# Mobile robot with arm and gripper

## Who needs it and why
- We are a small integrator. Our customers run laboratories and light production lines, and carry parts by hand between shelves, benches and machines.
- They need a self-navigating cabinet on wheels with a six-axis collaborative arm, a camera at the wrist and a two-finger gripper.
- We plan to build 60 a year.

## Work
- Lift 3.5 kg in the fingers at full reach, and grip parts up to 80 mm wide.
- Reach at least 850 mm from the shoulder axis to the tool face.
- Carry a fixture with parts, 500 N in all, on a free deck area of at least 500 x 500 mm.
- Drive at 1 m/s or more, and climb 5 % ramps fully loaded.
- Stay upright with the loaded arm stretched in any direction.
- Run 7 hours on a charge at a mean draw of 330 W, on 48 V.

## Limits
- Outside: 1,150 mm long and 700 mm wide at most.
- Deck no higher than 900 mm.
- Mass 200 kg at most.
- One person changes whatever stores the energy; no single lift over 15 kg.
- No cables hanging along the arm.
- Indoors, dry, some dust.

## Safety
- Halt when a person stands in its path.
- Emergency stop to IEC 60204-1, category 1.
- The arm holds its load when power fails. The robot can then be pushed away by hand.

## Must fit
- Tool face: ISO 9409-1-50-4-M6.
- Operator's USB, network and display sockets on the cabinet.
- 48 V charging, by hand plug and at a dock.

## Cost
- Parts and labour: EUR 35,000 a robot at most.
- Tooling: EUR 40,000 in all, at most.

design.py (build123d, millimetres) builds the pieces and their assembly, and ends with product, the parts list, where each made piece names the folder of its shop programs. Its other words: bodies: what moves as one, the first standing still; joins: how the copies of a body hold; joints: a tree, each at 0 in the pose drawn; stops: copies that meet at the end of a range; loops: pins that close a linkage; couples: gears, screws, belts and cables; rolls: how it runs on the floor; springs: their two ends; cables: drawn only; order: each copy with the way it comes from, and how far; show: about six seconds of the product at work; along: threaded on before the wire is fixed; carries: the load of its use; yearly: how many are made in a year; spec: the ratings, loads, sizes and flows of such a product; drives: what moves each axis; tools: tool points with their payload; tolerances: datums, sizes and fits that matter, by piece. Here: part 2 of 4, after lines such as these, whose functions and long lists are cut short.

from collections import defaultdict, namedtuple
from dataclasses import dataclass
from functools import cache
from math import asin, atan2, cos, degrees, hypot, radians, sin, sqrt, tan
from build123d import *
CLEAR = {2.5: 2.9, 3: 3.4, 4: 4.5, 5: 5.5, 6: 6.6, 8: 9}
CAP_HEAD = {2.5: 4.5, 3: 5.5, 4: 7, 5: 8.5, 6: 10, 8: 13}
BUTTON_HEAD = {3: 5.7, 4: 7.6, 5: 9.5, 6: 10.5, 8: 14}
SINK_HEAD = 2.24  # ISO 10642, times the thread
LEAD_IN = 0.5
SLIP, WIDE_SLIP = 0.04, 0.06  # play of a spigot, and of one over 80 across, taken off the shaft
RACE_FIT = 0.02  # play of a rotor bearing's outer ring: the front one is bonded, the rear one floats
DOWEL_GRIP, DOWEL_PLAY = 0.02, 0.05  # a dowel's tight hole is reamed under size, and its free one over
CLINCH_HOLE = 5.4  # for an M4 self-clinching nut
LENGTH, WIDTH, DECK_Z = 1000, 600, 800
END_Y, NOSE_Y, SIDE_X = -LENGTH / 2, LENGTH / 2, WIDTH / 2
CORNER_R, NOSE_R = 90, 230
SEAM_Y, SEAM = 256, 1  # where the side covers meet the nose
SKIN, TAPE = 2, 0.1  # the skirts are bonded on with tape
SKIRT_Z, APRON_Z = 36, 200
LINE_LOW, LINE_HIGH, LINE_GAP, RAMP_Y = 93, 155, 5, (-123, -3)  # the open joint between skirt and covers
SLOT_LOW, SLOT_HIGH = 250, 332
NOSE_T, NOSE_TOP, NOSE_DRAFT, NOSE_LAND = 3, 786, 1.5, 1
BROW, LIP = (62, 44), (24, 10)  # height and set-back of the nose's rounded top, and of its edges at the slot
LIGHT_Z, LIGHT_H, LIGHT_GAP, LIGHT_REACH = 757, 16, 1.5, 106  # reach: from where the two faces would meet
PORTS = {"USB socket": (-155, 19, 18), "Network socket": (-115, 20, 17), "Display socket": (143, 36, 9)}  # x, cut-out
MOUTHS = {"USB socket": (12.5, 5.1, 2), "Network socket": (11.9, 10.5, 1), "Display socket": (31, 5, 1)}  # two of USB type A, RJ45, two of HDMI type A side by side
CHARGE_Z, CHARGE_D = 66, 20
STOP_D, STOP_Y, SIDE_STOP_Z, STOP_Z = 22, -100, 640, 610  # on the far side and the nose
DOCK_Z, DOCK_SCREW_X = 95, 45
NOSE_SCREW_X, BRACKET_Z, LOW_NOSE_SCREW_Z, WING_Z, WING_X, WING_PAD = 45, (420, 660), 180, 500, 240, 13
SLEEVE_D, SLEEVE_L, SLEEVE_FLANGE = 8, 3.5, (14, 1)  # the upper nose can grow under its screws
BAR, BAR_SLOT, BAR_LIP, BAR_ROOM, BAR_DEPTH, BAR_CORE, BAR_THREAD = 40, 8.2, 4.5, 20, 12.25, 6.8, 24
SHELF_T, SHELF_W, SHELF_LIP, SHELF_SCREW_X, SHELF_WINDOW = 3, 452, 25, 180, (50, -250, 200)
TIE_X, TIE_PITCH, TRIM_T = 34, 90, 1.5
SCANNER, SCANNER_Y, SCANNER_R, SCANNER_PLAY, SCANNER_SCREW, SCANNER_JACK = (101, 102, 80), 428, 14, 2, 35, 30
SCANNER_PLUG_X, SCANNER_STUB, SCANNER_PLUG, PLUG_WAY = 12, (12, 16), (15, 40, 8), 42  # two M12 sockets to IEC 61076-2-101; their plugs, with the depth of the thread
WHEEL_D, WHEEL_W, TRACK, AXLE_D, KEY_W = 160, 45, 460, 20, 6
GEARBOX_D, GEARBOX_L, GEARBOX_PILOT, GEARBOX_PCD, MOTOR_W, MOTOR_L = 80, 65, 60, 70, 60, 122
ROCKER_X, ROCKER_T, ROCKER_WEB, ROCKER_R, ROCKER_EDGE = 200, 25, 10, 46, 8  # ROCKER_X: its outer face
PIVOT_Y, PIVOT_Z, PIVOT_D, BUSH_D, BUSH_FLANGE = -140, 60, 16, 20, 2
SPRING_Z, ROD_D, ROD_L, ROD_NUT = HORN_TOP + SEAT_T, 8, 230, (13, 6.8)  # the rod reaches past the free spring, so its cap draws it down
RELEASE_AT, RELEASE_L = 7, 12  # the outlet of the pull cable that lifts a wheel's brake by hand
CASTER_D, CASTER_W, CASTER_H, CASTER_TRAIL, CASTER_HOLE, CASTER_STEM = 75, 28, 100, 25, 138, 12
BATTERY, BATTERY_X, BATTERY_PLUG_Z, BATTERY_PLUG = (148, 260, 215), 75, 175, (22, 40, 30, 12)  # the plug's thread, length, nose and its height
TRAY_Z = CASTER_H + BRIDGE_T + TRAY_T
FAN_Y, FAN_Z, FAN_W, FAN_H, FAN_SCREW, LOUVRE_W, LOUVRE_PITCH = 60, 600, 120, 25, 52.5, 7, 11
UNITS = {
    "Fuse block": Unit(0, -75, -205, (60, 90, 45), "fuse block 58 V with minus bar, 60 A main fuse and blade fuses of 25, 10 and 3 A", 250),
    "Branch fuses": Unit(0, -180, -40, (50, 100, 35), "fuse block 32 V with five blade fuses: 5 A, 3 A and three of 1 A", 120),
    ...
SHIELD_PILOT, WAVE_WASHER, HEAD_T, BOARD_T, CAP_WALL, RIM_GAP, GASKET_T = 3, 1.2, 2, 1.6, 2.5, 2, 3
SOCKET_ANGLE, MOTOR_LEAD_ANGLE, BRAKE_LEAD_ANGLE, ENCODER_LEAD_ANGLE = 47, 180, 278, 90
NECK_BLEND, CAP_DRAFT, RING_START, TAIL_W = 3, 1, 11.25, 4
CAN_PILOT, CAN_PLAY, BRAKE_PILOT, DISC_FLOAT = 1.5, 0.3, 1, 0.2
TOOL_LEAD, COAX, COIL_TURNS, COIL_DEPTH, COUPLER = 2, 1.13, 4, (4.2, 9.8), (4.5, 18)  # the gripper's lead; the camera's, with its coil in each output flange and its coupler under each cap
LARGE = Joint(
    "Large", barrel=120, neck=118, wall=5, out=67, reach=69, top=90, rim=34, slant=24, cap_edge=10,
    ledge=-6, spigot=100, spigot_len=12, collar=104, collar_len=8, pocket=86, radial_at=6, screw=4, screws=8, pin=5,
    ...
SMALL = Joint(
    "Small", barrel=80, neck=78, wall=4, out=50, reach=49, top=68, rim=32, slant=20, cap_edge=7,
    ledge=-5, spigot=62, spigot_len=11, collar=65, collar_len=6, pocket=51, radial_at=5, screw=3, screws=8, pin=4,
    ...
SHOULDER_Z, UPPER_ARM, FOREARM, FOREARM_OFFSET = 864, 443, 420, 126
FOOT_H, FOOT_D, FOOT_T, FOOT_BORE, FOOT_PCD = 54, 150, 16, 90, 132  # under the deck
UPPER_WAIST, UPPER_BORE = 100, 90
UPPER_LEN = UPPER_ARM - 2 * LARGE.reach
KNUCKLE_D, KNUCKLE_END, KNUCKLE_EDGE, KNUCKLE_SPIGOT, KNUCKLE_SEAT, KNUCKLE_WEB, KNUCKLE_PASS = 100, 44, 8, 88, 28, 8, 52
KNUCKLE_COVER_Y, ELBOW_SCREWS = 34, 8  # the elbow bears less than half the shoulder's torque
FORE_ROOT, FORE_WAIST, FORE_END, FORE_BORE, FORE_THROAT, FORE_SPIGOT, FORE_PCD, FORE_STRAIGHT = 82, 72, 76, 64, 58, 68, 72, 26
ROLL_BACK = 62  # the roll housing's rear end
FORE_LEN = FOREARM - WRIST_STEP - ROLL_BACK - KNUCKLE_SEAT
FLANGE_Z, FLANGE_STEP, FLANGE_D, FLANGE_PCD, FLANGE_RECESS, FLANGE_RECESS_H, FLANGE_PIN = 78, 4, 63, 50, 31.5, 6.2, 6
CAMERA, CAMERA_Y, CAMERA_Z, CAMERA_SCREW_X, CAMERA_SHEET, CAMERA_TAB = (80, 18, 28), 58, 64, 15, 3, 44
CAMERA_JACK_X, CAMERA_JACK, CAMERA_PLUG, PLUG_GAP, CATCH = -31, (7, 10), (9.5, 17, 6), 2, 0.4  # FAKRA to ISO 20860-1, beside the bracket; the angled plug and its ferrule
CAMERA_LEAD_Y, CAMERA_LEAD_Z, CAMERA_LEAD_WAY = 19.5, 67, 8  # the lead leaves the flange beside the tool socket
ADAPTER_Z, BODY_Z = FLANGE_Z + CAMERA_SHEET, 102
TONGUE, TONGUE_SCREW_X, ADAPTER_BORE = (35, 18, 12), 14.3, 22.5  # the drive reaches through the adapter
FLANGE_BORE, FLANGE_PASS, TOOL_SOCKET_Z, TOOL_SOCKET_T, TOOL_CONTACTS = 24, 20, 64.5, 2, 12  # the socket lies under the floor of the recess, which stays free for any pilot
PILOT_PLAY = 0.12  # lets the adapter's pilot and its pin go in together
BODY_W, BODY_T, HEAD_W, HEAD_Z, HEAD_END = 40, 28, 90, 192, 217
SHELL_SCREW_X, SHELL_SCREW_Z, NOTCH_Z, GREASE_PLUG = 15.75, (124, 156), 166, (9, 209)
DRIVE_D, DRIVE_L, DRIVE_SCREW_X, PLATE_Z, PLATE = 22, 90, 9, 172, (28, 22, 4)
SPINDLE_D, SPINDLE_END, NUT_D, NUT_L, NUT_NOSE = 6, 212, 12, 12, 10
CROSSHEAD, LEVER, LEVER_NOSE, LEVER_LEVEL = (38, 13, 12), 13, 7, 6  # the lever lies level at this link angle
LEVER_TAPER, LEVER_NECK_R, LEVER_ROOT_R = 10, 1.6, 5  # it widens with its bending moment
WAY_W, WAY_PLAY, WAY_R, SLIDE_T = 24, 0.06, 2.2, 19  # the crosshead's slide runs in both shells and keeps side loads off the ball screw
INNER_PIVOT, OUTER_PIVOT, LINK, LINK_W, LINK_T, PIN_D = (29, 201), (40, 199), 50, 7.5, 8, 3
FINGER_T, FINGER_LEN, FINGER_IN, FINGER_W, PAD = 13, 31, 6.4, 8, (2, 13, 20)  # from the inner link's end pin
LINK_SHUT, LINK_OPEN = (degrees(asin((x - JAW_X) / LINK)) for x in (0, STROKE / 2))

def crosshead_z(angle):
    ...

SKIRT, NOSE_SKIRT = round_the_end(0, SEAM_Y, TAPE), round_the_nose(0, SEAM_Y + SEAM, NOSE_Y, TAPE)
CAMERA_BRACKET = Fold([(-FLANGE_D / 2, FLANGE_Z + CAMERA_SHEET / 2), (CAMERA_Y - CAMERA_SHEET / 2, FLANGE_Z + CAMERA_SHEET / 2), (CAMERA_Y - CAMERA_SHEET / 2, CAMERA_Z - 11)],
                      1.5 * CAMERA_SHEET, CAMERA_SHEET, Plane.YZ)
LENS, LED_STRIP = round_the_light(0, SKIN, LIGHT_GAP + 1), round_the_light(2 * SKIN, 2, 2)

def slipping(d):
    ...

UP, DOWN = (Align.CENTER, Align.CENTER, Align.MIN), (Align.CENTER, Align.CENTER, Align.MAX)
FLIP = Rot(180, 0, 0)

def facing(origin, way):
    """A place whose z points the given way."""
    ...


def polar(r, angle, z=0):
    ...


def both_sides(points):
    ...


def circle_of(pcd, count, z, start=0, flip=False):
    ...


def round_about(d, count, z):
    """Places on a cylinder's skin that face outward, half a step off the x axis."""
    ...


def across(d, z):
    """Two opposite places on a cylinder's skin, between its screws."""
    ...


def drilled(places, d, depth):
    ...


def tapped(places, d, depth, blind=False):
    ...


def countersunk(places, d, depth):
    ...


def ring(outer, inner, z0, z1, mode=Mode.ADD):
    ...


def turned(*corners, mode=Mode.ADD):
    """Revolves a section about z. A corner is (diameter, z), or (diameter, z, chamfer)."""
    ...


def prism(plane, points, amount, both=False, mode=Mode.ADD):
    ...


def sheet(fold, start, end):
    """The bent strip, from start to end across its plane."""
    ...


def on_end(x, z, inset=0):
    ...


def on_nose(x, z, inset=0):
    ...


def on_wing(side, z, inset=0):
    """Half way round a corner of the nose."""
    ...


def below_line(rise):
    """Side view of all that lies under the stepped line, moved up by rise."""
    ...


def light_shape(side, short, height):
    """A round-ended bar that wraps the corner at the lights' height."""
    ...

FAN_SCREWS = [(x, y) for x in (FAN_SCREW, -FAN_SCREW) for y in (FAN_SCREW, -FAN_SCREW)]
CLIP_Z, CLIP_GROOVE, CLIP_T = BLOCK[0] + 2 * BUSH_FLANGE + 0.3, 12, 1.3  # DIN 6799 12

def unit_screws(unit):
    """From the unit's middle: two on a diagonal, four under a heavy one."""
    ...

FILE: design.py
def make_skirt():
    with BuildPart() as part:
        sheet(SKIRT, SKIRT_Z, LINE_HIGH)
        prism(Plane.YZ, below_line(-LINE_GAP / 2), WIDTH, both=True, mode=Mode.INTERSECT)
        drilled([on_end(0, CHARGE_Z)], CHARGE_D + 1, SKIN)
    return part.part


def make_nose_skirt():
    with BuildPart() as part:
        sheet(NOSE_SKIRT, SKIRT_Z, LINE_HIGH - LINE_GAP / 2)
        drilled([on_nose(0, DOCK_Z)], 16, SKIN)
        drilled([on_nose(x, DOCK_Z) for x in (DOCK_SCREW_X, -DOCK_SCREW_X)], CLEAR[4] + 0.9, SKIN)
    return part.part


def make_light_lens():
    with BuildPart() as part:
        sheet(LENS, LIGHT_Z - LIGHT_H / 2, LIGHT_Z + LIGHT_H / 2)
        add(light_shape(1, LIGHT_GAP + 1, LIGHT_H - 2 * LIGHT_GAP), mode=Mode.INTERSECT)
    return part.part


def nose_form(z0, z1, low, high, inset):
    """The nose as a solid between z0 and z1, inset from its skin. low, high: height and set-back of the edges, which roll back along y."""
    def section(z, edge=high, rise=0):
        radius = (edge[0] ** 2 + edge[1] ** 2) / (2 * edge[1])
        skin, tip = (NOSE_Y - radius + sqrt((radius - under) ** 2 - rise ** 2) for under in (0, inset))
        x, y = SIDE_X - NOSE_R, skin - NOSE_R
        with BuildSketch(Plane.XY.offset(z)) as outline:
            with BuildLine():
                corner = EllipticalCenterArc((x, y), NOSE_R - inset, tip - y, start_angle=NOSE_DRAFT, arc_size=90 - NOSE_DRAFT)
                start = corner @ 0
                foot = start + Vector(tan(radians(NOSE_DRAFT)), -1) * (start.Y - SEAM_Y + 100)
                Line((x, tip), (-x, tip))
                mirror(corner, Plane.YZ)
                Polyline(*both_sides([(start.X, start.Y), (foot.X, foot.Y)]))
            make_face()
        return outline.sketch

    start, end = z0 + (low[0] if low else 0), z1 - high[0]
    land = NOSE_LAND if inset else 0
    with BuildPart() as form:
        extrude(section(start), end - start, dir=(0, 0, 1))
        loft([section(end + rise, high, rise) for rise in ((high[0] - land) * sin(radians(a)) for a in range(0, 91, 15))])
        if land:
            extrude(section(z1 - land, high, high[0] - land), land, dir=(0, 0, 1))
        if low:
            loft([section(start - rise, low, rise) for rise in (low[0] * k / 4 for k in range(5))])
    return form.part


UPPER_NOSE, LOWER_NOSE = (SLOT_HIGH, NOSE_TOP, LIP, BROW), (LINE_HIGH + LINE_GAP / 2, SLOT_LOW, None, LIP)


def make_nose(shape, wall, holes):
    with BuildPart() as part:
        add(nose_form(*shape, 0))
        add(nose_form(*shape, wall), mode=Mode.SUBTRACT)
        split(bisect_by=Plane((0, SEAM_Y + SEAM, 0), z_dir=(0, 1, 0)))
        for place, d in holes:
            drilled([place], d, wall + 1)
    return part.part


UPPER_NOSE_SCREWS = [on_nose(x, z) for x in (NOSE_SCREW_X, -NOSE_SCREW_X) for z in BRACKET_Z]
WING_SCREWS = [on_wing(side, WING_Z) for side in (1, -1)]
LOWER_NOSE_SCREWS = [on_nose(x, LOW_NOSE_SCREW_Z) for x in (NOSE_SCREW_X, -NOSE_SCREW_X)] + [on_wing(side, LOW_NOSE_SCREW_Z) for side in (1, -1)]


def make_upper_nose():
    return make_nose(UPPER_NOSE, NOSE_T, [(place, SLEEVE_D + 1.5) for place in UPPER_NOSE_SCREWS + WING_SCREWS] + [(on_nose(0, STOP_Z), STOP_D + 0.5)])


def make_lower_nose():
    return make_nose(LOWER_NOSE, SKIN, [(place, CLEAR[4] + 1) for place in LOWER_NOSE_SCREWS])


# ================================================================ joints
def neck_of(s):
    """The end of a housing's neck, facing outward."""
    return Plane((s.reach, 0, 0), x_dir=(0, 0, 1), z_dir=(1, 0, 0)).location


def gear_circle(s, z, flip=False):
    return circle_of(s.gear_pcd, s.gear_screws, z, 180 / s.gear_screws, flip)


def ring_circle(s, z, flip=False, count=None):
    return circle_of(s.ring_pcd, count or s.ring_holes, z, RING_START, flip)


def link_seat(s, outside, bore, z, frame=Pos()):
    """The holes round the recess that takes a link's spigot."""
    wall = (outside - bore) / 2 + 1
    countersunk([frame * p for p in round_about(outside, s.screws, z)], s.screw, wall)
    drilled([frame * p for p in across(outside, z)], s.pin, wall)


def link_spigot(s, outside, bore, z):
    """The holes in that spigot."""
    wall = (outside - bore) / 2 + 1
    tapped(round_about(outside, s.screws, z), s.screw, wall)
    drilled(across(outside, z), s.pin, wall)


def lead_notch(s):
    radius, d = s.notch
    drilled([Pos(polar(radius, MOTOR_LEAD_ANGLE, s.seat_z)) * FLIP], d, s.ledge - s.seat_z + 2)


def stud_circle(s, z, start=0):
    return circle_of(s.stud_pcd, 3, z, start)


def housing_skin(s, stock=0):
    """Barrel and neck, with stock on their three ends."""
    with BuildPart() as skin:
        with Locations(Pos(0, 0, -s.out - stock) * Rot(0, 0, 180)):
            Cylinder(s.barrel / 2, s.out + s.top + stock, align=UP)
        with Locations(Rot(0, 90, 0)):
            Cylinder(s.neck / 2, s.reach + stock, align=UP)
        fillet(skin.edges().filter_by(GeomType.BSPLINE), NECK_BLEND)
        split(bisect_by=s.rim_plane.offset(stock), keep=Keep.BOTTOM)
    return skin.part


def housing_room(s, stock=0, past=1):
    """What the core leaves; with stock 0, the finished inside. It runs past the three mouths."""
    room, floor = s.barrel - 2 * s.wall, s.reach - s.spigot_len - LEAD_IN
    with BuildPart() as inside:
        turned((0, -s.out - past), (s.gear - 2 * stock, -s.out - past), (s.gear - 2 * stock, s.seat_z - stock, stock), (s.can + 1 - 2 * stock, s.seat_z - stock),
               (s.can + 1 - 2 * stock, s.ledge), (room, s.ledge, 1.5), (room, s.rim + s.barrel / 2 * tan(radians(s.slant)) + past), (0, s.rim + s.barrel / 2 * tan(radians(s.slant)) + past))
        with BuildSketch(Plane.YZ) as window:  # cable window to the neck
            Circle(s.spigot / 2 - 5)
            split(bisect_by=Plane.XZ.offset(-s.ledge), keep=Keep.BOTTOM)
            fillet(window.vertices().group_by(Axis.Y)[0], 3)
        extrude(amount=s.reach)
        with BuildPart(Plane.YZ.offset(floor + stock)) as recess:
            Cylinder(s.spigot / 2 - stock, s.reach + past - floor - stock, align=UP)
            if stock:
                fillet(recess.faces().sort_by(Axis.X)[0].edges(), 2)
    return inside.part


def make_housing(s):
    with BuildPart() as part:
        add(housing_skin(s))
        add(housing_room(s), mode=Mode.SUBTRACT)
        drilled([Pos(0, 0, -s.out) * FLIP], s.seal_seat, s.seal_depth)
        for mouth, d in ((Pos(0, 0, -s.out) * FLIP, s.seal_seat), (neck_of(s), s.spigot)):
            with Locations(mouth):
                Cone(d / 2 - LEAD_IN, d / 2 + LEAD_IN, 2 * LEAD_IN, align=DOWN, mode=Mode.SUBTRACT)
        tapped(gear_circle(s, s.seat_z, flip=True), s.screw, s.ledge - s.seat_z)
        lead_notch(s)
        link_seat(s, s.neck, s.spigot, -s.radial_at, neck_of(s))
    return part.part


def cap_body(s, inset=0):
    with BuildPart() as body:
        with BuildSketch():
            Circle(s.barrel / 2 - inset + s.rim * tan(radians(CAP_DRAFT)))
        extrude(amount=s.top - inset, taper=CAP_DRAFT)
        fillet(body.edges().sort_by(Axis.Z)[-1], s.cap_edge - inset)
    return body.part


def make_cap(s):
    boss = s.board_z + BOARD_T + s.post
    with BuildPart() as part:
        add(cap_body(s))
        add(cap_body(s, CAP_WALL), mode=Mode.SUBTRACT)
        split(bisect_by=s.rim_plane.offset(RIM_GAP))
        with Locations(*stud_circle(s, boss)):
            Cone(1.3 * s.small_screw, 1.4 * s.small_screw, s.top - 1 - boss, align=UP)
        fillet([edge for edge in part.edges(Select.NEW) if edge.center().Z > boss + 1], 1)
        countersunk(stud_circle(s, s.top), s.small_screw, s.top - boss)
    return part.part


def make_cap_gasket(s):
    """Lies flat; on the slanted rim it is squeezed by a third."""
    with BuildPart() as part:
        with BuildSketch():
            for d, mode in ((s.barrel - 1, Mode.ADD), (s.barrel - 2 * s.wall, Mode.SUBTRACT)):
                Ellipse(d / 2 / cos(radians(s.slant)), d / 2, mode=mode)
        extrude(amount=GASKET_T)
    return part.part


def make_output_flange(s, spigot=None, pocket=None, count=None):
    """Screwed to the gear's output ring; its spigot enters the next link."""
    spigot, pocket, end, top = slipping(spigot or s.spigot), pocket or s.pocket, s.face - s.spigot_len, s.gear_z + 2
    with BuildPart() as part:
        turned((pocket, end, LEAD_IN), (spigot, end, LEAD_IN), (spigot, s.face), (s.collar, s.face), (s.collar, top, 1), (s.ring, top, LEAD_IN), (s.ring, s.gear_z),
               (s.tube - 1, s.gear_z, 0.3), (s.tube - 1, s.face), (pocket, s.face))
        drilled(ring_circle(s, s.gear_z, count=count), CLEAR[s.screw], s.collar_len)
        if pocket < s.ring_pcd + CAP_HEAD[s.screw]:
            drilled(ring_circle(s, end, True, count), CAP_HEAD[s.screw] + 1, s.spigot_len)
        link_spigot(s, spigot, pocket, s.face - s.radial_at)
    return part.part


def make_elbow_flange():
    return make_output_flange(LARGE, KNUCKLE_SPIGOT, 62, ELBOW_SCREWS)


def make_motor_can(s):
    """Its pilot enters the gear, and so centres the wave generator."""
    floor, clear, pilot, flange = s.front_z + s.race_w, s.stator - 3, s.ring - RACE_FIT, s.gear - CAN_PLAY
    with BuildPart() as part:
        turned((s.race - 3, s.can_z - CAN_PILOT), (pilot, s.can_z - CAN_PILOT, 0.3), (pilot, s.can_z), (flange, s.can_z, LEAD_IN), (flange, s.seat_z, LEAD_IN), (s.can, s.seat_z), (s.can, s.can_end, LEAD_IN),
               (s.stator, s.can_end, LEAD_IN), (s.stator, s.stack_z), (clear, s.stack_z), (clear, floor), (s.race + RACE_FIT, floor, LEAD_IN), (s.race + RACE_FIT, s.front_z), (s.race - 3, s.front_z))
        drilled(gear_circle(s, s.seat_z), CLEAR[s.screw], s.can_flange)
        tapped(circle_of(s.shield_pcd, 4, s.can_end, 45), s.small_screw, 8, blind=True)
        drilled([Rot(0, 0, MOTOR_LEAD_ANGLE) * facing((s.can / 2, 0, s.lead_z), (1, 0, 0))], s.grommet[0], (s.can - s.stator) / 2 + 1)
    return part.part


def make_end_shield(s):
    floor, top = s.brake_z - s.lip, s.brake_z + BRAKE_PILOT
    with BuildPart() as part:
        turned((s.race + RACE_FIT, s.rear_z, LEAD_IN), (s.stator - SLIP, s.rear_z, LEAD_IN), (s.stator - SLIP, s.can_end), (s.can, s.can_end), (s.can, top, LEAD_IN), (s.brake + SLIP, top, 0.3),
               (s.brake + SLIP, s.brake_z), (s.race - 4, s.brake_z), (s.race - 4, floor), (s.race + RACE_FIT, floor))
        drilled(circle_of(s.shield_pcd, 4, top, 45), CLEAR[s.small_screw], top - s.can_end)
        tapped(stud_circle(s, s.brake_z, 60), s.small_screw, s.brake_z - s.rear_z)
    return part.part


def make_rotor_shaft(s):
    """From the front: seal, wave generator, bearing, rotor against a collar, bearing, brake hub on two flats, and encoder ring."""
    start, end, journal, shoulder = s.gear_z + 0.5, s.journal - 1 + s.wave_fit, s.journal + 0.01, s.journal + 2.6
    front, collar, rotor, hub = s.front_z + s.race_w, s.rotor_bore + 3, s.rotor_bore - SLIP, s.journal - 1 - SLIP
    with BuildPart() as part:
        turned((s.bore, start), (end, start, 0.3), (end, s.wave_z + s.wave_len), (s.journal - 0.2, s.wave_z + s.wave_len), (s.journal - 0.2, s.front_z - 1), (journal, s.front_z - 0.5), (journal, front),
               (shoulder, front), (shoulder, s.stack_z - 3), (collar, s.stack_z - 3), (collar, s.stack_z), (rotor, s.stack_z), (rotor, s.stack_z + s.stack + 1), (shoulder, s.stack_z + s.stack + 2),
               (shoulder, s.rear_z), (journal, s.rear_z), (journal, s.brake_z + 1, 0.3), (hub, s.brake_z + 1), (hub, s.shaft_end, 0.3), (s.bore, s.shaft_end))
        with Locations((0, 0, s.brake_z + 1)), GridLocations(s.flats - SLIP + s.journal, 0, 2, 1):
            Box(s.journal, s.journal, 2 * s.brake_len, align=UP, mode=Mode.SUBTRACT)
    return part.part


def make_cable_tube(s):
    """Pressed into the output flange, with its tail in a bearing; it guards the lead from the rotor and carries the output encoder."""
    seat, tail = s.tube - 1 + 0.04, s.tail - RACE_FIT
    with BuildPart() as part:
        turned((s.tube_bore, s.face, 0.4), (seat, s.face, 0.3), (seat, s.gear_z), (s.tube, s.gear_z), (s.tube, s.ring_z), (tail, s.ring_z), (tail, s.tube_end, 0.3), (s.tube_bore, s.tube_end, 0.4))
    return part.part


def make_driver_board(s):
    with BuildPart() as part:
        ring(s.board, s.tube_bore + 1, 0, BOARD_T)
        drilled(stud_circle(s, BOARD_T), s.small_screw + 0.2, BOARD_T)
    return part.part


# ================================================================ links
def make_foot():
    s, floor = LARGE, FOOT_H - LARGE.spigot_len - LEAD_IN
    with BuildPart() as part:
        turned((FOOT_BORE, 0, LEAD_IN), (FOOT_D, 0, 1), (FOOT_D, FOOT_T, 1), (s.neck, FOOT_T), (s.neck, FOOT_H, LEAD_IN), (s.spigot, FOOT_H, LEAD_IN), (s.spigot, floor), (FOOT_BORE, floor))
        tapped(circle_of(FOOT_PCD, 4, FOOT_T, 45), 8, FOOT_T)
        drilled(circle_of(FOOT_PCD, 2, FOOT_T, 90), 6.1, FOOT_T)
        link_seat(s, s.neck, s.spigot, FOOT_H - s.radial_at)
    return part.part


def make_upper_arm():
    s = LARGE
    skin, spigot, bore, end = s.neck / 2, slipping(s.spigot) / 2, UPPER_BORE / 2, s.spigot_len
    with BuildPart() as part:
        with BuildSketch(Plane.XZ):
            with BuildLine():
                ThreePointArc((skin, 0), (UPPER_WAIST / 2, UPPER_LEN / 2), (skin, UPPER_LEN))
                Polyline((skin, 0), (spigot, 0), (spigot, LEAD_IN - end), (spigot - LEAD_IN, -end), (bore, -end), (bore, UPPER_LEN + end),
                         (spigot - LEAD_IN, UPPER_LEN + end), (spigot, UPPER_LEN + end - LEAD_IN), (spigot, UPPER_LEN), (skin, UPPER_LEN))
            make_face()
        revolve(axis=Axis.Z)
        for z in (-s.radial_at, UPPER_LEN + s.radial_at):
            link_spigot(s, 2 * spigot, UPPER_BORE, z)
    return part.part


KNUCKLE_FACE = FOREARM_OFFSET + LARGE.face
KNUCKLE_FLOOR = KNUCKLE_SEAT - KNUCKLE_WEB
TO_FOREARM = Plane(x_dir=(0, 0, 1), z_dir=(1, 0, 0), origin=(0, 0, 0)).location
KNUCKLE_COVER_SCREWS = [facing((KNUCKLE_FLOOR, y, 0), (-1, 0, 0)) for y in (KNUCKLE_COVER_Y, -KNUCKLE_COVER_Y)]


def knuckle_skin(inset=0):
    with BuildPart() as skin:
        ring(KNUCKLE_D - 2 * inset, 0, inset - KNUCKLE_END, KNUCKLE_FACE)
        fillet(skin.edges().sort_by(Axis.Z)[0], KNUCKLE_EDGE - inset)
    return skin.part


def knuckle_recess():
    """The seat of the elbow's flange, and the cable way behind it."""
    floor, way = KNUCKLE_FACE - LARGE.spigot_len - LEAD_IN, 2 * KNUCKLE_FLOOR - 8
    turned((0, 20), (way, 20), (way, floor), (KNUCKLE_SPIGOT, floor), (KNUCKLE_SPIGOT, KNUCKLE_FACE - LEAD_IN), (KNUCKLE_SPIGOT + 2 * LEAD_IN, KNUCKLE_FACE), (0, KNUCKLE_FACE), mode=Mode.SUBTRACT)


def make_knuckle():
    """The dark drum at the elbow. Its axis is z; the forearm leaves along x, and is screwed on from the back."""
    s = LARGE
    with BuildPart() as part:
        add(knuckle_skin())
        knuckle_recess()
        front, back = facing((KNUCKLE_D / 2, 0, 0), (1, 0, 0)), facing((-KNUCKLE_D / 2, 0, 0), (-1, 0, 0))
        drilled([front], FORE_ROOT, KNUCKLE_D / 2 - KNUCKLE_SEAT)
        drilled([back], FORE_ROOT, KNUCKLE_D / 2 + KNUCKLE_FLOOR)
        drilled([front], KNUCKLE_PASS, KNUCKLE_D / 2)
        drilled([TO_FOREARM * p for p in circle_of(FORE_PCD, 6, KNUCKLE_SEAT)], CLEAR[5], KNUCKLE_WEB)
        tapped(KNUCKLE_COVER_SCREWS, 3, KNUCKLE_WEB)
        link_seat(s, KNUCKLE_D, KNUCKLE_SPIGOT, KNUCKLE_FACE - s.radial_at)
    return part.part


def make_knuckle_cover():
    """Closes the back of the knuckle."""
    with BuildPart() as part:
        add(knuckle_skin())
        add(knuckle_skin(CAP_WALL), mode=Mode.SUBTRACT)
        with Locations(Pos(-10, 0, 0) * Rot(0, -90, 0)):
            Cylinder(FORE_ROOT / 2 - 0.4, KNUCKLE_D, align=UP, mode=Mode.INTERSECT)
        with BuildPart() as legs:
            with Locations(*KNUCKLE_COVER_SCREWS):
                Cylinder(5, KNUCKLE_D, align=UP)
            add(knuckle_skin(1), mode=Mode.INTERSECT)
        with Locations(*[p * Pos(0, 0, 3) for p in KNUCKLE_COVER_SCREWS]):
            Cylinder(3.3, KNUCKLE_D, align=UP, mode=Mode.SUBTRACT)
            Hole(CLEAR[3] / 2, 3)
    return part.part


def make_forearm():
    root, spigot, bore, end = slipping(FORE_ROOT) / 2, slipping(FORE_SPIGOT) / 2, FORE_BORE / 2, FORE_LEN + SMALL.spigot_len
    with BuildPart() as part:
        with BuildSketch(Plane.XZ):
            with BuildLine():
                ThreePointArc((root, FORE_STRAIGHT), (FORE_WAIST / 2, FORE_LEN * 2 / 3), (FORE_END / 2, FORE_LEN))
                Polyline((root, FORE_STRAIGHT), (root, LEAD_IN), (root - LEAD_IN, 0), (bore, 0), (bore, FORE_LEN - 14), (FORE_THROAT / 2, FORE_LEN - 8), (FORE_THROAT / 2, end),
                         (spigot - LEAD_IN, end), (spigot, end - LEAD_IN), (spigot, FORE_LEN), (FORE_END / 2, FORE_LEN))
            make_face()
        revolve(axis=Axis.Z)
        tapped(circle_of(FORE_PCD, 6, 0, flip=True), 5, 14, blind=True)
        link_spigot(SMALL, 2 * spigot, FORE_THROAT, FORE_LEN + SMALL.radial_at)
    return part.part


def make_roll_housing():
    """The forearm's flared end, which holds the fourth joint in line."""
    s = SMALL
    with BuildPart() as part:
        turned((s.seal_seat, -s.out, LEAD_IN), (s.neck + 1, -s.out, LEAD_IN), (FORE_END, ROLL_BACK - 10), (FORE_END, ROLL_BACK), (FORE_SPIGOT, ROLL_BACK, LEAD_IN), (FORE_SPIGOT, s.ledge), (s.can + 1, s.ledge),
               (s.can + 1, s.seat_z), (s.gear, s.seat_z), (s.gear, s.seal_depth - s.out), (s.seal_seat, s.seal_depth - s.out))
        tapped(gear_circle(s, s.seat_z, flip=True), s.screw, s.ledge - s.seat_z)
        lead_notch(s)
        link_seat(s, FORE_END, FORE_SPIGOT, ROLL_BACK - s.radial_at)
    return part.part


def make_tool_flange():
    """ISO 9409-1-50-4-M6."""
    s, step = SMALL, FLANGE_Z - FLANGE_STEP
    floor, recess = -s.face + s.spigot_len + LEAD_IN, FLANGE_Z - FLANGE_RECESS_H
    with BuildPart() as part:
        turned((s.spigot, -s.face, LEAD_IN), (s.barrel, -s.face, LEAD_IN), (s.barrel, step, 1.5), (FLANGE_D, step), (FLANGE_D, FLANGE_Z, 1), (FLANGE_RECESS, FLANGE_Z, 1), (FLANGE_RECESS, recess),
               (FLANGE_BORE, recess, LEAD_IN), (FLANGE_BORE, TOOL_SOCKET_Z), (FLANGE_PASS, TOOL_SOCKET_Z), (FLANGE_PASS, floor), (s.spigot, floor))
        tapped(circle_of(FLANGE_PCD, 4, FLANGE_Z, 45), 6, FLANGE_Z - floor)
        drilled([(0, -FLANGE_PCD / 2, FLANGE_Z)], FLANGE_PIN, FLANGE_Z - floor)  # H7
        drilled([Pos(0, CAMERA_LEAD_Y, floor) * FLIP], CAMERA_LEAD_WAY, CAMERA_LEAD_WAY)
        drilled([facing((0, s.barrel / 2, CAMERA_LEAD_Z), (0, 1, 0))], s.grommet[0], s.barrel / 2 - CAMERA_LEAD_Y)
        link_seat(s, s.barrel, s.spigot, s.radial_at - s.face)
    return part.part

def make_camera_bracket():
    with BuildPart() as part:
        sheet(CAMERA_BRACKET, -FLANGE_D / 2, FLANGE_D / 2)
        with BuildSketch():
            Circle(FLANGE_D / 2)
            Rectangle(CAMERA_TAB, CAMERA_Y, align=(Align.CENTER, Align.MIN))
        extrude(amount=BODY_Z, mode=Mode.INTERSECT)
        drilled([(0, 0, ADAPTER_Z)], FLANGE_RECESS + 0.3, CAMERA_SHEET)
        drilled(circle_of(FLANGE_PCD, 4, ADAPTER_Z, 45) + [Pos(0, -FLANGE_PCD / 2, ADAPTER_Z)], CLEAR[6], CAMERA_SHEET)
        drilled([facing((x, CAMERA_Y, CAMERA_Z), (0, 1, 0)) for x in (CAMERA_SCREW_X, -CAMERA_SCREW_X)], CLEAR[3], CAMERA_SHEET)
    return part.part


# ================================================================ gripper
ADAPTER_SEAT = ADAPTER_Z + 7  # under the heads of the flange screws
TONGUE_SCREW_Z = BODY_Z + TONGUE[2] / 2
NUT_STOP = crosshead_z(LINK_OPEN) + CROSSHEAD[2] / 2


def make_adapter():
    pilot, top = ADAPTER_Z - CAMERA_SHEET - 5, BODY_Z + TONGUE[2]
    with BuildPart() as part:
        turned((ADAPTER_BORE, pilot), (FLANGE_RECESS - PILOT_PLAY, pilot, LEAD_IN), (FLANGE_RECESS - PILOT_PLAY, ADAPTER_Z), (FLANGE_D, ADAPTER_Z, LEAD_IN), (FLANGE_D, BODY_Z, LEAD_IN), (ADAPTER_BORE, BODY_Z))
        with BuildSketch(Plane.XY.offset(BODY_Z)):
            Rectangle(TONGUE[0] - 0.1, TONGUE[1])
            Circle(ADAPTER_BORE / 2, mode=Mode.SUBTRACT)
        extrude(amount=top - BODY_Z)
        with Locations(*circle_of(FLANGE_PCD, 4, BODY_Z, 45)):
            CounterBoreHole(CLEAR[6] / 2, 5.25, BODY_Z - ADAPTER_SEAT, BODY_Z - ADAPTER_Z)
        drilled([(0, -FLANGE_PCD / 2, BODY_Z)], FLANGE_PIN - DOWEL_GRIP, BODY_Z - ADAPTER_Z)
        tapped([facing((x, TONGUE[1] / 2, TONGUE_SCREW_Z), (0, 1, 0)) for x in (TONGUE_SCREW_X, -TONGUE_SCREW_X)], 3, TONGUE[1])
    return part.part


def shell_outline():
    w, h = BODY_W / 2, HEAD_W / 2
    with BuildSketch() as outline:
        Polygon(*both_sides([(w, BODY_Z), (w, HEAD_Z - 9), (h, HEAD_Z), (h, HEAD_END - 7), (h - 7, HEAD_END)]), align=None)
        fillet(outline.vertices().filter_by(lambda v: abs(v.Y - HEAD_Z + 9) < 0.1), 12)
        fillet(outline.vertices().filter_by(lambda v: abs(v.X) > h - 7.1 and v.Y > HEAD_Z - 0.1), 6)
        with Locations((w + 4.5, NOTCH_Z), (-w - 4.5, NOTCH_Z)):
            Circle(6, mode=Mode.SUBTRACT)
    return outline.sketch


def shell_pockets():
    """Each pocket of a shell: its outline and its depth from the parting face."""
    def box(half, z0, z1, r):
        with BuildSketch() as pocket:
            with Locations((0, (z0 + z1) / 2)):
                RectangleRounded(2 * half, z1 - z0, r)
        return pocket.sketch

    links = [Pos(side * (HEAD_W / 4 + 17), 0) * box(HEAD_W / 4, HEAD_Z + 1, HEAD_END + 10, 3.2) for side in (1, -1)]
    return [(box(TONGUE[0] / 2, BODY_Z - 10, BODY_Z + TONGUE[2] + 3.5, 3.2), TONGUE[1] / 2),
            (box(DRIVE_D / 2 + 0.5, BODY_Z - 10, PLATE_Z + PLATE[2] + 0.1, 2.2), DRIVE_D / 2 + 0.3),
            (box(PLATE[0] / 2 + 2.2, PLATE_Z, PLATE_Z + PLATE[2] + 0.1, 2), PLATE[1] / 2 + 0.05),
            (box(WAY_W / 2, PLATE_Z + 1, NUT_STOP + 0.5, WAY_R), SLIDE_T / 2 + 0.1),
            (box(CROSSHEAD[0] / 2 + 3.5, HEAD_Z - 6, NUT_STOP, 3.2), CROSSHEAD[1] / 2 + 0.05),
            *[(pocket, LINK_T / 2 + 0.1) for pocket in links]]


def make_gripper_shell():
    """Half of the gripper's body, lying open side up with y toward the fingers; the other half is the same piece turned over."""
    half = BODY_T / 2
    with BuildPart() as part:
        extrude(shell_outline(), half, dir=(0, 0, -1))
        for pocket, depth in shell_pockets():
            extrude(pocket, depth, dir=(0, 0, -1), mode=Mode.SUBTRACT)
        for side, d in ((1, PIN_D - DOWEL_GRIP), (-1, PIN_D + DOWEL_PLAY)):  # each shell keeps one finger's pins and slips off the other's
            drilled([(side * x, y, 0) for x, y in (INNER_PIVOT, OUTER_PIVOT)], d, half)
        tapped([(-SHELL_SCREW_X, y, 0) for y in SHELL_SCREW_Z], 2.5, half)
        tapped([Pos(x, y, -half) * FLIP for x, y in both_sides([GREASE_PLUG])], 3, half)  # the slide is greased through them
        countersunk([Pos(SHELL_SCREW_X, y, -half) * FLIP for y in SHELL_SCREW_Z], 2.5, half)
        countersunk([Pos(x, TONGUE_SCREW_Z, -half) * FLIP for x in (TONGUE_SCREW_X, -TONGUE_SCREW_X)], 3, half)
    return part.part


def make_motor_plate():
    with BuildPart() as part:
        Box(*PLATE, align=UP)
        with BuildSketch():  # it slides in behind the nut
            with Locations((0, PLATE[1] / 2)):
                SlotCenterToCenter(PLATE[1], 9, rotation=90)
        extrude(amount=PLATE[2], mode=Mode.SUBTRACT)
        countersunk(circle_of(2 * DRIVE_SCREW_X, 2, PLATE[2]), 2.5, PLATE[2])
    return part.part


def crosshead_slide():
    """It reaches back on both sides of the ball nut."""
    with BuildSketch() as slide:
        with Locations((0, -NUT_L / 2)):
            Rectangle(WAY_W - WAY_PLAY, CROSSHEAD[2] + NUT_L)
        fillet(slide.vertices().group_by(Axis.Y)[-1], WAY_R + 0.1)
    return slide.sketch


def make_crosshead():
    """Rides on the ball nut; it lies flat with y along the spindle."""
    width, t, length = CROSSHEAD
    with BuildPart() as part:
        with BuildSketch() as outline:
            RectangleRounded(width, length, 0.5)
            with Locations((0, -(length + NUT_L) / 2)):
                Rectangle(WAY_W - WAY_PLAY, NUT_L)
            fillet(outline.vertices().filter_by(lambda v: abs(v.X) < WAY_W / 2 and abs(v.Y + length / 2) < 0.1), WAY_R)
            with GridLocations(width, 0, 2, 1):
                RectangleRounded(2 * (width / 2 - INNER_PIVOT[0] + LEVER + LEVER_NOSE / 2 + 0.5), LEVER_NOSE + 0.1, 2.2, mode=Mode.SUBTRACT)
        extrude(amount=t / 2, both=True)
        extrude(crosshead_slide(), SLIDE_T / 2, both=True)
        with BuildSketch():
            with Locations((0, -length / 2 - NUT_L)):
                RectangleRounded(NUT_D + 3, 2 * NUT_L, 2.1)
        extrude(amount=SLIDE_T, both=True, mode=Mode.SUBTRACT)
        tapped([facing((0, length / 2, 0), (0, 1, 0))], NUT_NOSE, length)
    return part.part


def make_link(lever=False):
    """Lies flat along y, with its pivot at the origin. The inner link has a lever, whose round nose sits in the crosshead."""
    with BuildPart() as part:
        with BuildSketch() as outline:
            with Locations((0, LINK / 2)):
                SlotCenterToCenter(LINK, LINK_W, rotation=90)
            if lever:
                x, y, _ = polar(LINK_W / 2, 90 + LEVER_TAPER)
                neck = y - (LEVER + x) * tan(radians(LEVER_TAPER))
                with Locations(Rot(0, 0, LEVER_LEVEL)):
                    Polygon((x, y), (-LEVER, neck), (-LEVER, -neck), (x, -y), align=None)
                    with Locations((-LEVER, 0)):
                        Circle(LEVER_NOSE / 2)
                fillet(outline.vertices().filter_by(lambda v: -LEVER < v.X < -LINK_W), LEVER_NECK_R)
                fillet(outline.vertices().sort_by_distance((-LINK_W / 2, LINK_W / 2, 0))[0], LEVER_ROOT_R)
        extrude(amount=LINK_T / 2, both=True)
        drilled([(0, y, LINK_T / 2) for y in (0, LINK)], PIN_D + DOWEL_PLAY, LINK_T)
    return part.part


def make_inner_link():
    return make_link(lever=True)


def make_outer_link():
    return make_link()


FINGER_PIN = (OUTER_PIVOT[0] - INNER_PIVOT[0], OUTER_PIVOT[1] - INNER_PIVOT[1])
FORK_DEPTH = 6  # from the inner pin to the floor of the fork


def make_finger():
    """Lies flat along y, with the inner link's pin at the origin."""
    x, y = FINGER_PIN
    back = FINGER_W - FINGER_IN
    with BuildPart() as part:
        with BuildSketch() as outline:
            Polygon((-4.5, -4.5), (x + 4.5, y - 4.5), (x + 4.5, y + 4.5), (back, 10), (back, FINGER_LEN), (-FINGER_IN, FINGER_LEN), (-FINGER_IN, 7), align=None)
            fillet(outline.vertices().filter_by(lambda v: v.Y < FINGER_LEN - 1), 3.5)
            fillet(outline.vertices().group_by(Axis.Y)[-1].sort_by(Axis.X)[-1], 3)
        extrude(amount=FINGER_T / 2, both=True)
        with Locations((0, FORK_DEPTH, 0)):
            Box(50, 20, LINK_T + 0.2, align=(Align.CENTER, Align.MAX, Align.CENTER), mode=Mode.SUBTRACT)
        drilled([(0, 0, FINGER_T / 2), (x, y, FINGER_T / 2)], PIN_D - DOWEL_GRIP, FINGER_T)
    return part.part


def make_finger_pad():
    with BuildPart() as part:
        with BuildSketch():
            RectangleRounded(PAD[1], PAD[2], 1.5)
        extrude(amount=PAD[0])
    return part.part


# ================================================================ bought parts
def hexagon(flats, z0, z1, mode=Mode.ADD):
    with BuildSketch(Plane.XY.offset(z0)) as section:
        RegularPolygon(flats / 2, 6, major_radius=False)
    extrude(section.sketch, z1 - z0, mode=mode)


def make_screw(kind, d, length):
    """ISO 4762, ISO 7380, ISO 4026 or ISO 10642."""
    tip = [(0, -length), (d, -length, 0.1 * d)]
    with BuildPart() as part:
        if kind == "Cap":
            turned(*tip, (d, 0), (CAP_HEAD[d], 0), (CAP_HEAD[d], d, 0.1 * d), (0, d))
            hexagon(0.75 * d, 0.45 * d, d, Mode.SUBTRACT)
        elif kind == "Button":
            turned(*tip, (d, 0), (BUTTON_HEAD[d], 0), (BUTTON_HEAD[d], 0.1 * d), (0.78 * BUTTON_HEAD[d], 0.36 * d), (0.9 * d, 0.55 * d), (0, 0.55 * d))
            hexagon(0.6 * d, 0.2 * d, d, Mode.SUBTRACT)
        elif kind == "Set":
            turned(*tip, (d, 0), (0, 0))
            hexagon(0.5 * d, -0.6 * d, 0, Mode.SUBTRACT)
        else:
            turned(*tip, (d, (1 - SINK_HEAD) * d / 2), (SINK_HEAD * d, 0), (0, 0))
            hexagon(0.6 * d, -0.44 * d, 0, Mode.SUBTRACT)
    return part.part


def make_ring(outer, inner, height):
    with BuildPart() as part:
        ring(outer, inner, 0, height)
    return part.part


def make_dowel(d, length):
    with BuildPart() as part:
        turned((0, 0), (d, 0, 0.1 * d), (d, length, 0.1 * d), (0, length))
    return part.part


def make_spring_pin(d, length):
    """ISO 8750, as it sits in its hole."""
    with BuildPart() as part:
        turned((0.6 * d, 0), (d, 0, 0.1 * d), (d, length, 0.1 * d), (0.6 * d, length))
    return part.part


def make_rod():
    with BuildPart() as part:
        turned((0, -ROD_L), (ROD_D, -ROD_L, 0.6), (ROD_D, 0), (0, 0))
    return part.part


def make_nut(d, flats, height):
    with BuildPart() as part:
        hexagon(flats, 0, height)
        ring(d, 0, 0, height, Mode.SUBTRACT)
    return part.part


def make_lock_nut():
    """ISO 7040 M12."""
    with BuildPart() as part:
        add(make_nut(CASTER_STEM, 18, 10.8))
        turned((CASTER_STEM, 10.8), (17, 10.8), (17, 14.4, 1.3), (CASTER_STEM, 14.4))
    return part.part


def make_clinch_nut():
    with BuildPart() as part:
        turned((4, -0.9), (CLINCH_HOLE, -0.9), (CLINCH_HOLE, 0), (7.9, 0), (7.9, 2), (4, 2))
    return part.part


def make_nose_sleeve():
    flange, t = SLEEVE_FLANGE
    with BuildPart() as part:
        turned((4.3, 0), (SLEEVE_D, 0), (SLEEVE_D, SLEEVE_L), (flange, SLEEVE_L), (flange, SLEEVE_L + t), (4.3, SLEEVE_L + t))
    return part.part


def make_slot_nut():
    """Lies under the lips of a slot whose face is z = 0."""
    with BuildPart() as part:
        prism(Plane.XZ, both_sides([(3.9, -2), (3.9, -BAR_LIP), (8, -BAR_LIP), (8, -6.5), (5, -10)]), 10, both=True)
        drilled([(0, 0, 0)], 6, 10)
    return part.part


def make_clip():
    with BuildPart() as part:
        ring(23, CLIP_GROOVE, 0, CLIP_T)
        prism(Plane.XY, [(0, -5.2), (12, -5.2), (12, 5.2), (0, 5.2)], CLIP_T, mode=Mode.SUBTRACT)
    return part.part


def make_bush():
    with BuildPart() as part:
        turned((PIVOT_D, -20), (BUSH_D + 0.04, -20, LEAD_IN), (BUSH_D + 0.04, 0), (26, 0), (26, BUSH_FLANGE), (PIVOT_D, BUSH_FLANGE))
    return part.part


HUB_Z, HUB_END, TYRE_BORE = (TRACK - WHEEL_W) / 2 - ROCKER_X, 40, 138


def make_gearmotor():
    """In the rocker's coordinates."""
    back = -ROCKER_WEB - GEARBOX_L
    with BuildPart() as part:
        turned((25.4, 3 - ROCKER_WEB), (GEARBOX_PILOT - SLIP, 3 - ROCKER_WEB, LEAD_IN), (GEARBOX_PILOT - SLIP, -ROCKER_WEB), (GEARBOX_D, -ROCKER_WEB, LEAD_IN), (GEARBOX_D, back, 3), (0, back), (0, -40.2), (25.4, -40.2))
        with BuildSketch(Plane.XY.offset(back)):
            RectangleRounded(MOTOR_W, MOTOR_W, 7)
        extrude(amount=-MOTOR_L)
        with Locations((0, MOTOR_W / 2, back - MOTOR_L + 25)):  # keyed socket
            Box(22, 16, 22)
        with Locations(Pos(0, MOTOR_W / 2, back - MOTOR_L + RELEASE_AT) * Rot(-90, 0, 0)):  # hand release of the brake, with the stop of its pull cable
            Box(30, 6, 8, align=UP)
            Cylinder(2.5, RELEASE_L, align=UP)
        drilled(circle_of(GEARBOX_PCD, 4, -ROCKER_WEB, 45), 6, 13)
    return part.part


def make_gearmotor_shaft():
    with BuildPart() as part:
        turned((0, -40), (25, -40), (25, HUB_Z), (AXLE_D, HUB_Z), (AXLE_D, HUB_END - 0.5, LEAD_IN), (0, HUB_END - 0.5))
        with Locations((0, AXLE_D / 2 - 0.5, (HUB_Z + HUB_END) / 2)):  # parallel key, DIN 6885
            Box(KEY_W, KEY_W, 25)
        drilled([(0, 0, HUB_END)], 8, 22)
    return part.part


def make_drive_wheel():
    end = HUB_Z + WHEEL_W
    with BuildPart() as part:
        turned((AXLE_D + 0.02, HUB_Z), (50, HUB_Z), (56, HUB_Z + 14), (122, HUB_Z + 14), (128, HUB_Z), (TYRE_BORE, HUB_Z), (TYRE_BORE, end), (128, end), (122, end - 18), (50, end - 18), (48, HUB_END), (AXLE_D + 0.02, HUB_END))
        with Locations((0, AXLE_D / 2 - 0.3, HUB_END / 2)):
            Box(KEY_W + 0.02, KEY_W, 2 * WHEEL_W, mode=Mode.SUBTRACT)
    return part.part


def make_tyre():
    with BuildPart() as part:
        turned((TYRE_BORE, HUB_Z), (WHEEL_D, HUB_Z, 3), (WHEEL_D, HUB_Z + WHEEL_W, 3), (TYRE_BORE, HUB_Z + WHEEL_W))
    return part.part


def make_caster_stem():
    with BuildPart() as part:
        turned((0, CASTER_H - 12), (20, CASTER_H - 12), (20, CASTER_H - 6), (56, CASTER_H - 6), (56, CASTER_H, 1), (CASTER_STEM, CASTER_H), (CASTER_STEM, CASTER_H + 20, 1), (0, CASTER_H + 20))
    return part.part


def make_caster_fork():
    axle, top = (-CASTER_TRAIL, CASTER_D / 2), CASTER_H - 6.05
    with BuildPart() as part:
        ring(60, 20.1, top - 8, top)
        prism(Plane.YZ, [(-24, top - 7), (22, top - 7), (axle[0] + 10, axle[1] - 10), (axle[0] - 11, axle[1] - 10)], CASTER_W / 2 + 4, both=True)
        with Locations((0, 0, top - 8)):
            Box(CASTER_W + 0.6, 2 * CASTER_D, CASTER_H, align=DOWN, mode=Mode.SUBTRACT)
        ring(20.1, 0, top - 8, top, Mode.SUBTRACT)
        with Locations(facing((0, *axle), (1, 0, 0))):
            Cylinder(5, CASTER_W + 12)
    return part.part


def make_caster_wheel():
    with BuildPart() as part:
        turned((10.1, -CASTER_W / 2), (CASTER_D, -CASTER_W / 2, 3), (CASTER_D, CASTER_W / 2, 3), (10.1, CASTER_W / 2))
    return part.part


def make_battery():
    """A handle to pull it by, one sunk in its top to carry it by, and a flared round socket in its back."""
    width, length, height = BATTERY
    with BuildPart() as part:
        Box(*BATTERY, align=UP)
        chamfer(part.edges(), 4)
        with Locations((0, 0, height)):
            Box(100, 130, 45, align=DOWN, mode=Mode.SUBTRACT)
            Box(22, 130, 12, align=DOWN)
        with BuildSketch(Plane.XY.offset(height - 40)):
            with Locations((0, -length / 2)):
                RectangleRounded(134, 100, 20)
                RectangleRounded(110, 76, 8, mode=Mode.SUBTRACT)
        extrude(amount=-16)
        with Locations(facing((0, length / 2, BATTERY_PLUG_Z - TRAY_Z), (0, 1, 0))):
            CounterSinkHole(BATTERY_PLUG[2] / 2, BATTERY_PLUG[2] / 2 + 3, BATTERY_PLUG[3], counter_sink_angle=60)
    return part.part


def make_unit(name):
    """A cased unit with threads underneath, ribs on a large lid, and a socket for each of its leads."""
    unit = UNITS[name]
    x, y, z = unit.size
    with BuildPart() as part:
        Box(x, y, z, align=UP)
        chamfer(part.edges().filter_by(Axis.Z), 2)
        if y > 100:
            with Locations((-x / 2 if unit.x < 0 else x / 2, 0, z)), GridLocations(0, 10, 1, int(y / 10) - 2):
                Box(x * 0.6, 5, 12, mode=Mode.SUBTRACT)
        else:
            chamfer(part.faces().sort_by(Axis.Z)[-1].edges(), 1)
        drilled([Pos(a, b) * FLIP for a, b in unit_screws(unit)], 4, 8)
        for d, place in sockets_of(unit):
            with Locations(place):
                Box(d + 5, d + 5, 4, align=UP)
                Box(d + 1.5, d + 1.5, 4, align=UP, mode=Mode.SUBTRACT)
    return part.part


def make_edge_trim():
    """Lines a shelf's cable way."""
    width, y0, y1 = SHELF_WINDOW
    with BuildPart() as part:
        for reach, z, height in ((0, -1, SHELF_T + 1), (5, SHELF_T, TRIM_T)):
            with BuildSketch(Plane.XY.offset(z)):
                with Locations((0, (y0 + y1) / 2)):
                    RectangleRounded(width + 2 * reach, y1 - y0 + 2 * reach, 12 + reach)
                    RectangleRounded(width - 2 * TRIM_T, y1 - y0 - 2 * TRIM_T, 12 - TRIM_T, mode=Mode.SUBTRACT)
            extrude(amount=height)
    return part.part


def make_fan():
    with BuildPart() as part:
        with BuildSketch():
            RectangleRounded(FAN_W, FAN_W, 6)
            Circle(FAN_W / 2 - 3, mode=Mode.SUBTRACT)
            Circle(21)
            with PolarLocations(FAN_W / 4 + 8, 7):
                Rectangle(FAN_W / 2 - 18, 3)
        extrude(amount=FAN_H)
        for d in range(56, FAN_W - 6, 14):  # finger guard
            ring(d, d - 4, FAN_H - 2, FAN_H)
        drilled([Pos(x, y) * FLIP for x, y in FAN_SCREWS], 4, 10)
    return part.part


def make_scanner():
    with BuildPart() as part:
        Box(*SCANNER[:2], 40, align=UP)
        fillet(part.edges().filter_by(Axis.Z), SCANNER_R)
        turned((0, 40), (70, 40), (84, 72), (86, 72), (86, SCANNER[2], 2), (0, SCANNER[2]))
        drilled(circle_of(2 * SCANNER_SCREW, 2, 0, flip=True), 5, 9)
        with Locations(*circle_of(2 * SCANNER_PLUG_X, 2, 0)):
            Cylinder(SCANNER_STUB[0] / 2, SCANNER_STUB[1], align=DOWN)
    return part.part


def make_scanner_plug():
    """The socket's end is z = 0."""
    d, length, depth = SCANNER_PLUG
    with BuildPart() as part:
        turned((0, depth - length), (d - 6, depth - length), (d - 1, -14), (d - 1, -4), (d, -4), (d, depth, LEAD_IN), (SCANNER_STUB[0], depth), (SCANNER_STUB[0], -0.5), (0, -0.5))
    return part.part


def make_panel_part(thread, length, head, height, recess=0, stalk=0):
    """A switch or socket with a threaded neck; the panel's face is z = 0."""
    with BuildPart() as part:
        if stalk:
            turned((0, -length), (thread, -length), (thread, 0), (stalk, 0), (stalk, height - 12), (head, height - 12), (head, height, 4), (0, height))
        else:
            turned((0, -length), (thread, -length), (thread, 0), (head, 0), (head, height, min(1, height / 3)), (0, height))
        if recess:
            drilled([(0, 0, height)], recess, 0.8 if recess > 6 else 8)
    return part.part


def make_charging_socket():
    with BuildPart() as part:
        with BuildSketch():  # flange and dust flap
            SlotOverall(50, 18)
            Circle(13)
            with Locations((0, 13)):
                RectangleRounded(9, 7, 2)
        extrude(amount=4)
        ring(CHARGE_D, 0, -30, 0)
        ring(22, 0, 4, 6)
    return part.part


def make_socket(name):
    """Snaps into its cut-out by two spring arms."""
    _, w, h = PORTS[name]
    with BuildPart() as part:
        Box(w + 2, h + 2, 1, align=UP)
        Box(w - 4, h - 0.2, 22, align=DOWN)
        for side in (1, -1):
            prism(Plane.XZ, [(side * x, z) for x, z in ((w / 2 - 0.9, 0), (w / 2 - 0.1, 0), (w / 2 - 0.1, -SKIN), (w / 2 + 0.5, -SKIN), (w / 2 - 0.1, -8), (w / 2 - 0.9, -8))], h / 4, both=True)
        with Locations((0, 0, 1)), GridLocations(0, h / 2, 1, MOUTHS[name][2]):
            Box(*MOUTHS[name][:2], 10, align=DOWN, mode=Mode.SUBTRACT)
    return part.part


def make_docking_plate():
    with BuildPart() as part:
        with BuildSketch():
            RectangleRounded(2 * DOCK_SCREW_X + 20, 50, 8)
        extrude(amount=6)
        with GridLocations(0, 30, 1, 2):  # copper contacts
            Box(60, 12, 7.5, align=UP)
        drilled([(x, 0, 6) for x in (DOCK_SCREW_X, -DOCK_SCREW_X)], CLEAR[4], 6)
    return part.part


def make_led_strip():
    with BuildPart() as part:
        sheet(LED_STRIP, LIGHT_Z - 7, LIGHT_Z + 7)
    return part.part


def make_flexspline(s):
    """The gear's fixed part: the thin toothed cup with the outer ring of the crossed roller bearing."""
    flange, cup, pilot = s.can_z - s.gear_flange, s.wave_z, s.can_z - CAN_PILOT - 0.5
    with BuildPart() as part:
        turned((s.spline - 1, cup), (s.spline, cup), (s.spline, pilot - 0.8), (s.ring + 0.2, pilot - 0.8), (s.ring + 0.2, flange), (s.gear - SLIP, flange, 0.3), (s.gear - SLIP, s.can_z, 0.3),
               (s.ring, s.can_z), (s.ring, pilot), (s.spline - 1, pilot))
        drilled(gear_circle(s, s.can_z), CLEAR[s.screw], s.gear_flange)
    return part.part


def make_circular_spline(s):
    """The gear's output: the rigid toothed ring with the bearing's inner ring, and the cover that holds the inner seal."""
    seat, teeth, top = s.gear_z + s.seal_w, s.wave_z + s.wave_len + 1, s.can_z - 4
    with BuildPart() as part:
        turned((s.seal, s.gear_z, 0.3), (s.ring - SLIP / 2, s.gear_z, 0.3), (s.ring - SLIP / 2, top), (s.spline + 3, top), (s.spline + 3, teeth), (s.spline + 0.3, teeth),
               (s.spline + 0.3, seat + 1), (s.seal - 3, seat + 1), (s.seal - 3, seat), (s.seal, seat))
        drilled(ring_circle(s, s.gear_z, flip=True), s.screw, s.ring_screw_len - s.collar_len + 2)
    return part.part


def make_wave_generator(s):
    with BuildPart() as part:
        ring(s.spline - 1.2, s.journal - 1, s.wave_z, s.wave_z + s.wave_len)
    return part.part


def make_stator(s):
    winding, end = s.stator - 5, s.stator_z + s.stator_len
    with BuildPart() as part:
        turned((s.rotor + 2, s.stator_z, 1), (winding, s.stator_z, 1), (winding, s.stack_z), (s.stator - SLIP, s.stack_z), (s.stator - SLIP, s.stack_z + s.stack), (winding, s.stack_z + s.stack),
               (winding, end, 1), (s.rotor + 2, end, 1), (s.rotor + 2, s.stack_z + s.stack), (s.rotor + 0.8, s.stack_z + s.stack), (s.rotor + 0.8, s.stack_z), (s.rotor + 2, s.stack_z))
    return part.part


def make_rotor(s):
    return make_ring(s.rotor, s.rotor_bore, s.stack)


def ball_track(bore, outer, w, play):
    """Where a bearing's two rings part: the outer ring's balls run in the inner ring's groove."""
    d = bore + 0.36 * (outer - bore) - play
    return [(d, 0), (d, w / 3 - play / 2), (d - 1.2, w / 3 - play / 2), (d - 1.2, 2 * w / 3 + play / 2), (d, 2 * w / 3 + play / 2), (d, w)]


def make_inner_race(bore, outer, w):
    with BuildPart() as part:
        turned((bore, 0), *ball_track(bore, outer, w, 0.08), (bore, w))
    return part.part


def make_outer_race(bore, outer, w):
    with BuildPart() as part:
        turned((outer, 0), *ball_track(bore, outer, w, 0), (outer, w))
    return part.part


def make_wave_washer(s):
    t, width, swing = 0.4, 2.4, WAVE_WASHER / 2 - 0.05
    with BuildPart() as part:
        for start in (0, 120, 240):
            for angle in range(start, start + 121, 15):
                with BuildSketch(Plane(Rot(0, 0, angle) * Plane.XZ.location)):
                    with Locations((s.race / 2 - 0.3 - width / 2, WAVE_WASHER / 2 + swing * sin(radians(3 * angle)))):
                        Rectangle(width, t)
            loft()
    return part.part


def make_seal(shaft, seat, height):
    """Its back is squeezed into its seat and its lip onto the shaft."""
    back, lip = seat + 0.3, shaft - 0.5
    with BuildPart() as part:
        turned((shaft + 1.5, 0), (back, 0, 0.3), (back, height), (shaft + 0.5, height), (lip, height * 0.7), (lip, height * 0.5))
    return part.part


def make_brake(s):
    """Coil, springs and plates round the disc; its mounting face is z = 0."""
    hub, disc = s.journal + 5, s.stud_pcd - 8
    with BuildPart() as part:
        turned((hub + 1, 0), (s.brake, 0), (s.brake, s.brake_len, LEAD_IN), (s.encoder + 5, s.brake_len, 0.3), (s.encoder + 5, s.brake_len - BRAKE_PILOT), (hub + 1, s.brake_len - BRAKE_PILOT),
               (hub + 1, 4.2), (disc + 1, 4.2), (disc + 1, 1.8), (hub + 1, 1.8))
        with Locations(*stud_circle(s, s.brake_len, 60)):
            CounterBoreHole(CLEAR[s.small_screw] / 2, CAP_HEAD[s.small_screw] / 2 + 0.25, round(s.small_screw + 0.6), s.brake_len)
        drilled(stud_circle(s, s.brake_len), s.small_screw, 6)
    return part.part


def make_brake_disc(s):
    """It floats on the shaft's flats."""
    hub, disc, start, end = s.journal + 5, s.stud_pcd - 8, 1 + DISC_FLOAT, s.brake_len + 0.5 - DISC_FLOAT
    with BuildPart() as part:
        turned((0, start), (hub, start), (hub, 2), (disc, 2), (disc, 4), (hub, 4), (hub, end), (0, end))
        with BuildSketch():
            Circle((s.journal - 1) / 2)
            Rectangle(s.flats, s.journal, mode=Mode.INTERSECT)
        extrude(amount=end, mode=Mode.SUBTRACT)
    return part.part


def make_encoder_head(s):
    """Piloted in the brake; its boss holds the bearing of the cable tube, next to the output ring."""
    roof, body, pilot, boss = s.tail_z - s.encoder_z, s.stud_pcd - 2 * s.small_screw - 1.4, s.encoder + 5 - SLIP, s.tail_race + 4
    with BuildPart() as part:
        turned((s.encoder + 1, 0.2 - BRAKE_PILOT), (pilot, 0.2 - BRAKE_PILOT), (pilot, 0), (s.brake, 0), (s.brake, HEAD_T), (body, HEAD_T), (body, roof + 2), (boss, roof + 2), (boss, roof + TAIL_W),
               (s.tail_race + RACE_FIT, roof + TAIL_W, 0.3), (s.tail_race + RACE_FIT, roof), (s.encoder + 1, roof))
        drilled(stud_circle(s, HEAD_T), CLEAR[s.small_screw], HEAD_T)
    return part.part


STUD_MALE, STUD_FEMALE = 6, 8


def make_stud(s, length):
    with BuildPart() as part:
        hexagon(1.8 * s.small_screw, 0, length)
        ring(s.small_screw, 0, -STUD_MALE, 0)
        drilled([(0, 0, length)], s.small_screw, STUD_FEMALE)
    return part.part


def make_coax_coupler(s):
    """A mated pair of plugs along x, in a clip round the stud."""
    flats, beside = 1.8 * s.small_screw, s.coupler[1]
    with BuildPart() as part:
        with BuildSketch():
            Circle(flats / 2 + 1.5)
            Rectangle(flats, beside, align=(Align.CENTER, Align.MIN))
            RegularPolygon(flats / 2, 6, major_radius=False, mode=Mode.SUBTRACT)
            Rectangle(0.8 * flats, flats, align=(Align.CENTER, Align.MAX), mode=Mode.SUBTRACT)
        extrude(amount=2, both=True)
        with Locations(facing((0, beside, 0), (1, 0, 0))):
            Cylinder(COUPLER[0] / 2, COUPLER[1])
    return part.part


CAMERA_SOCKET = Pos(CAMERA_JACK_X, CAMERA_Y, CAMERA_Z) * Rot(90, 0, 0)
FERRULE_END = (CAMERA_PLUG[0] / 2 + CAMERA_PLUG[2], 0, PLUG_GAP + CAMERA_PLUG[1] - 4)


def jack_outline():
    """With the bead that the plug latches behind."""
    d, length = CAMERA_JACK
    return [(d, PLUG_GAP), (d, length - 5), (d + 2 * CATCH, length - 5), (d, length - 3), (d, length), (0, length)]


def make_camera():
    """In the tool's coordinates; it looks toward the fingers."""
    front = CAMERA_Z + CAMERA[2] / 2
    with BuildPart() as jack:
        turned((0, 0), (CAMERA_JACK[0], 0), *jack_outline()[1:])
    with BuildPart() as part:
        with Locations((0, CAMERA_Y + CAMERA[1] / 2, CAMERA_Z)):
            Box(*CAMERA)
        fillet(part.edges().filter_by(Axis.Z), 5)
        chamfer(part.faces().filter_by(Axis.Z).edges(), 0.8)
        drilled([(x, CAMERA_Y + CAMERA[1] / 2, front) for x in (-28, -8, 12, 28)], 10, 1)
        drilled([facing((x, CAMERA_Y, CAMERA_Z), (0, -1, 0)) for x in (CAMERA_SCREW_X, -CAMERA_SCREW_X)], 3, 7)
        add(CAMERA_SOCKET * jack.part)
    return part.part


def make_camera_plug():
    """The camera's face is z = 0."""
    d, length, _ = CAMERA_PLUG
    with BuildPart() as part:
        turned(*jack_outline(), (0, PLUG_GAP + length), (d, PLUG_GAP + length, 1), (d, PLUG_GAP))
        with Locations(facing(FERRULE_END, (-1, 0, 0))):
            Cylinder(2, FERRULE_END[0], align=UP)
    return part.part
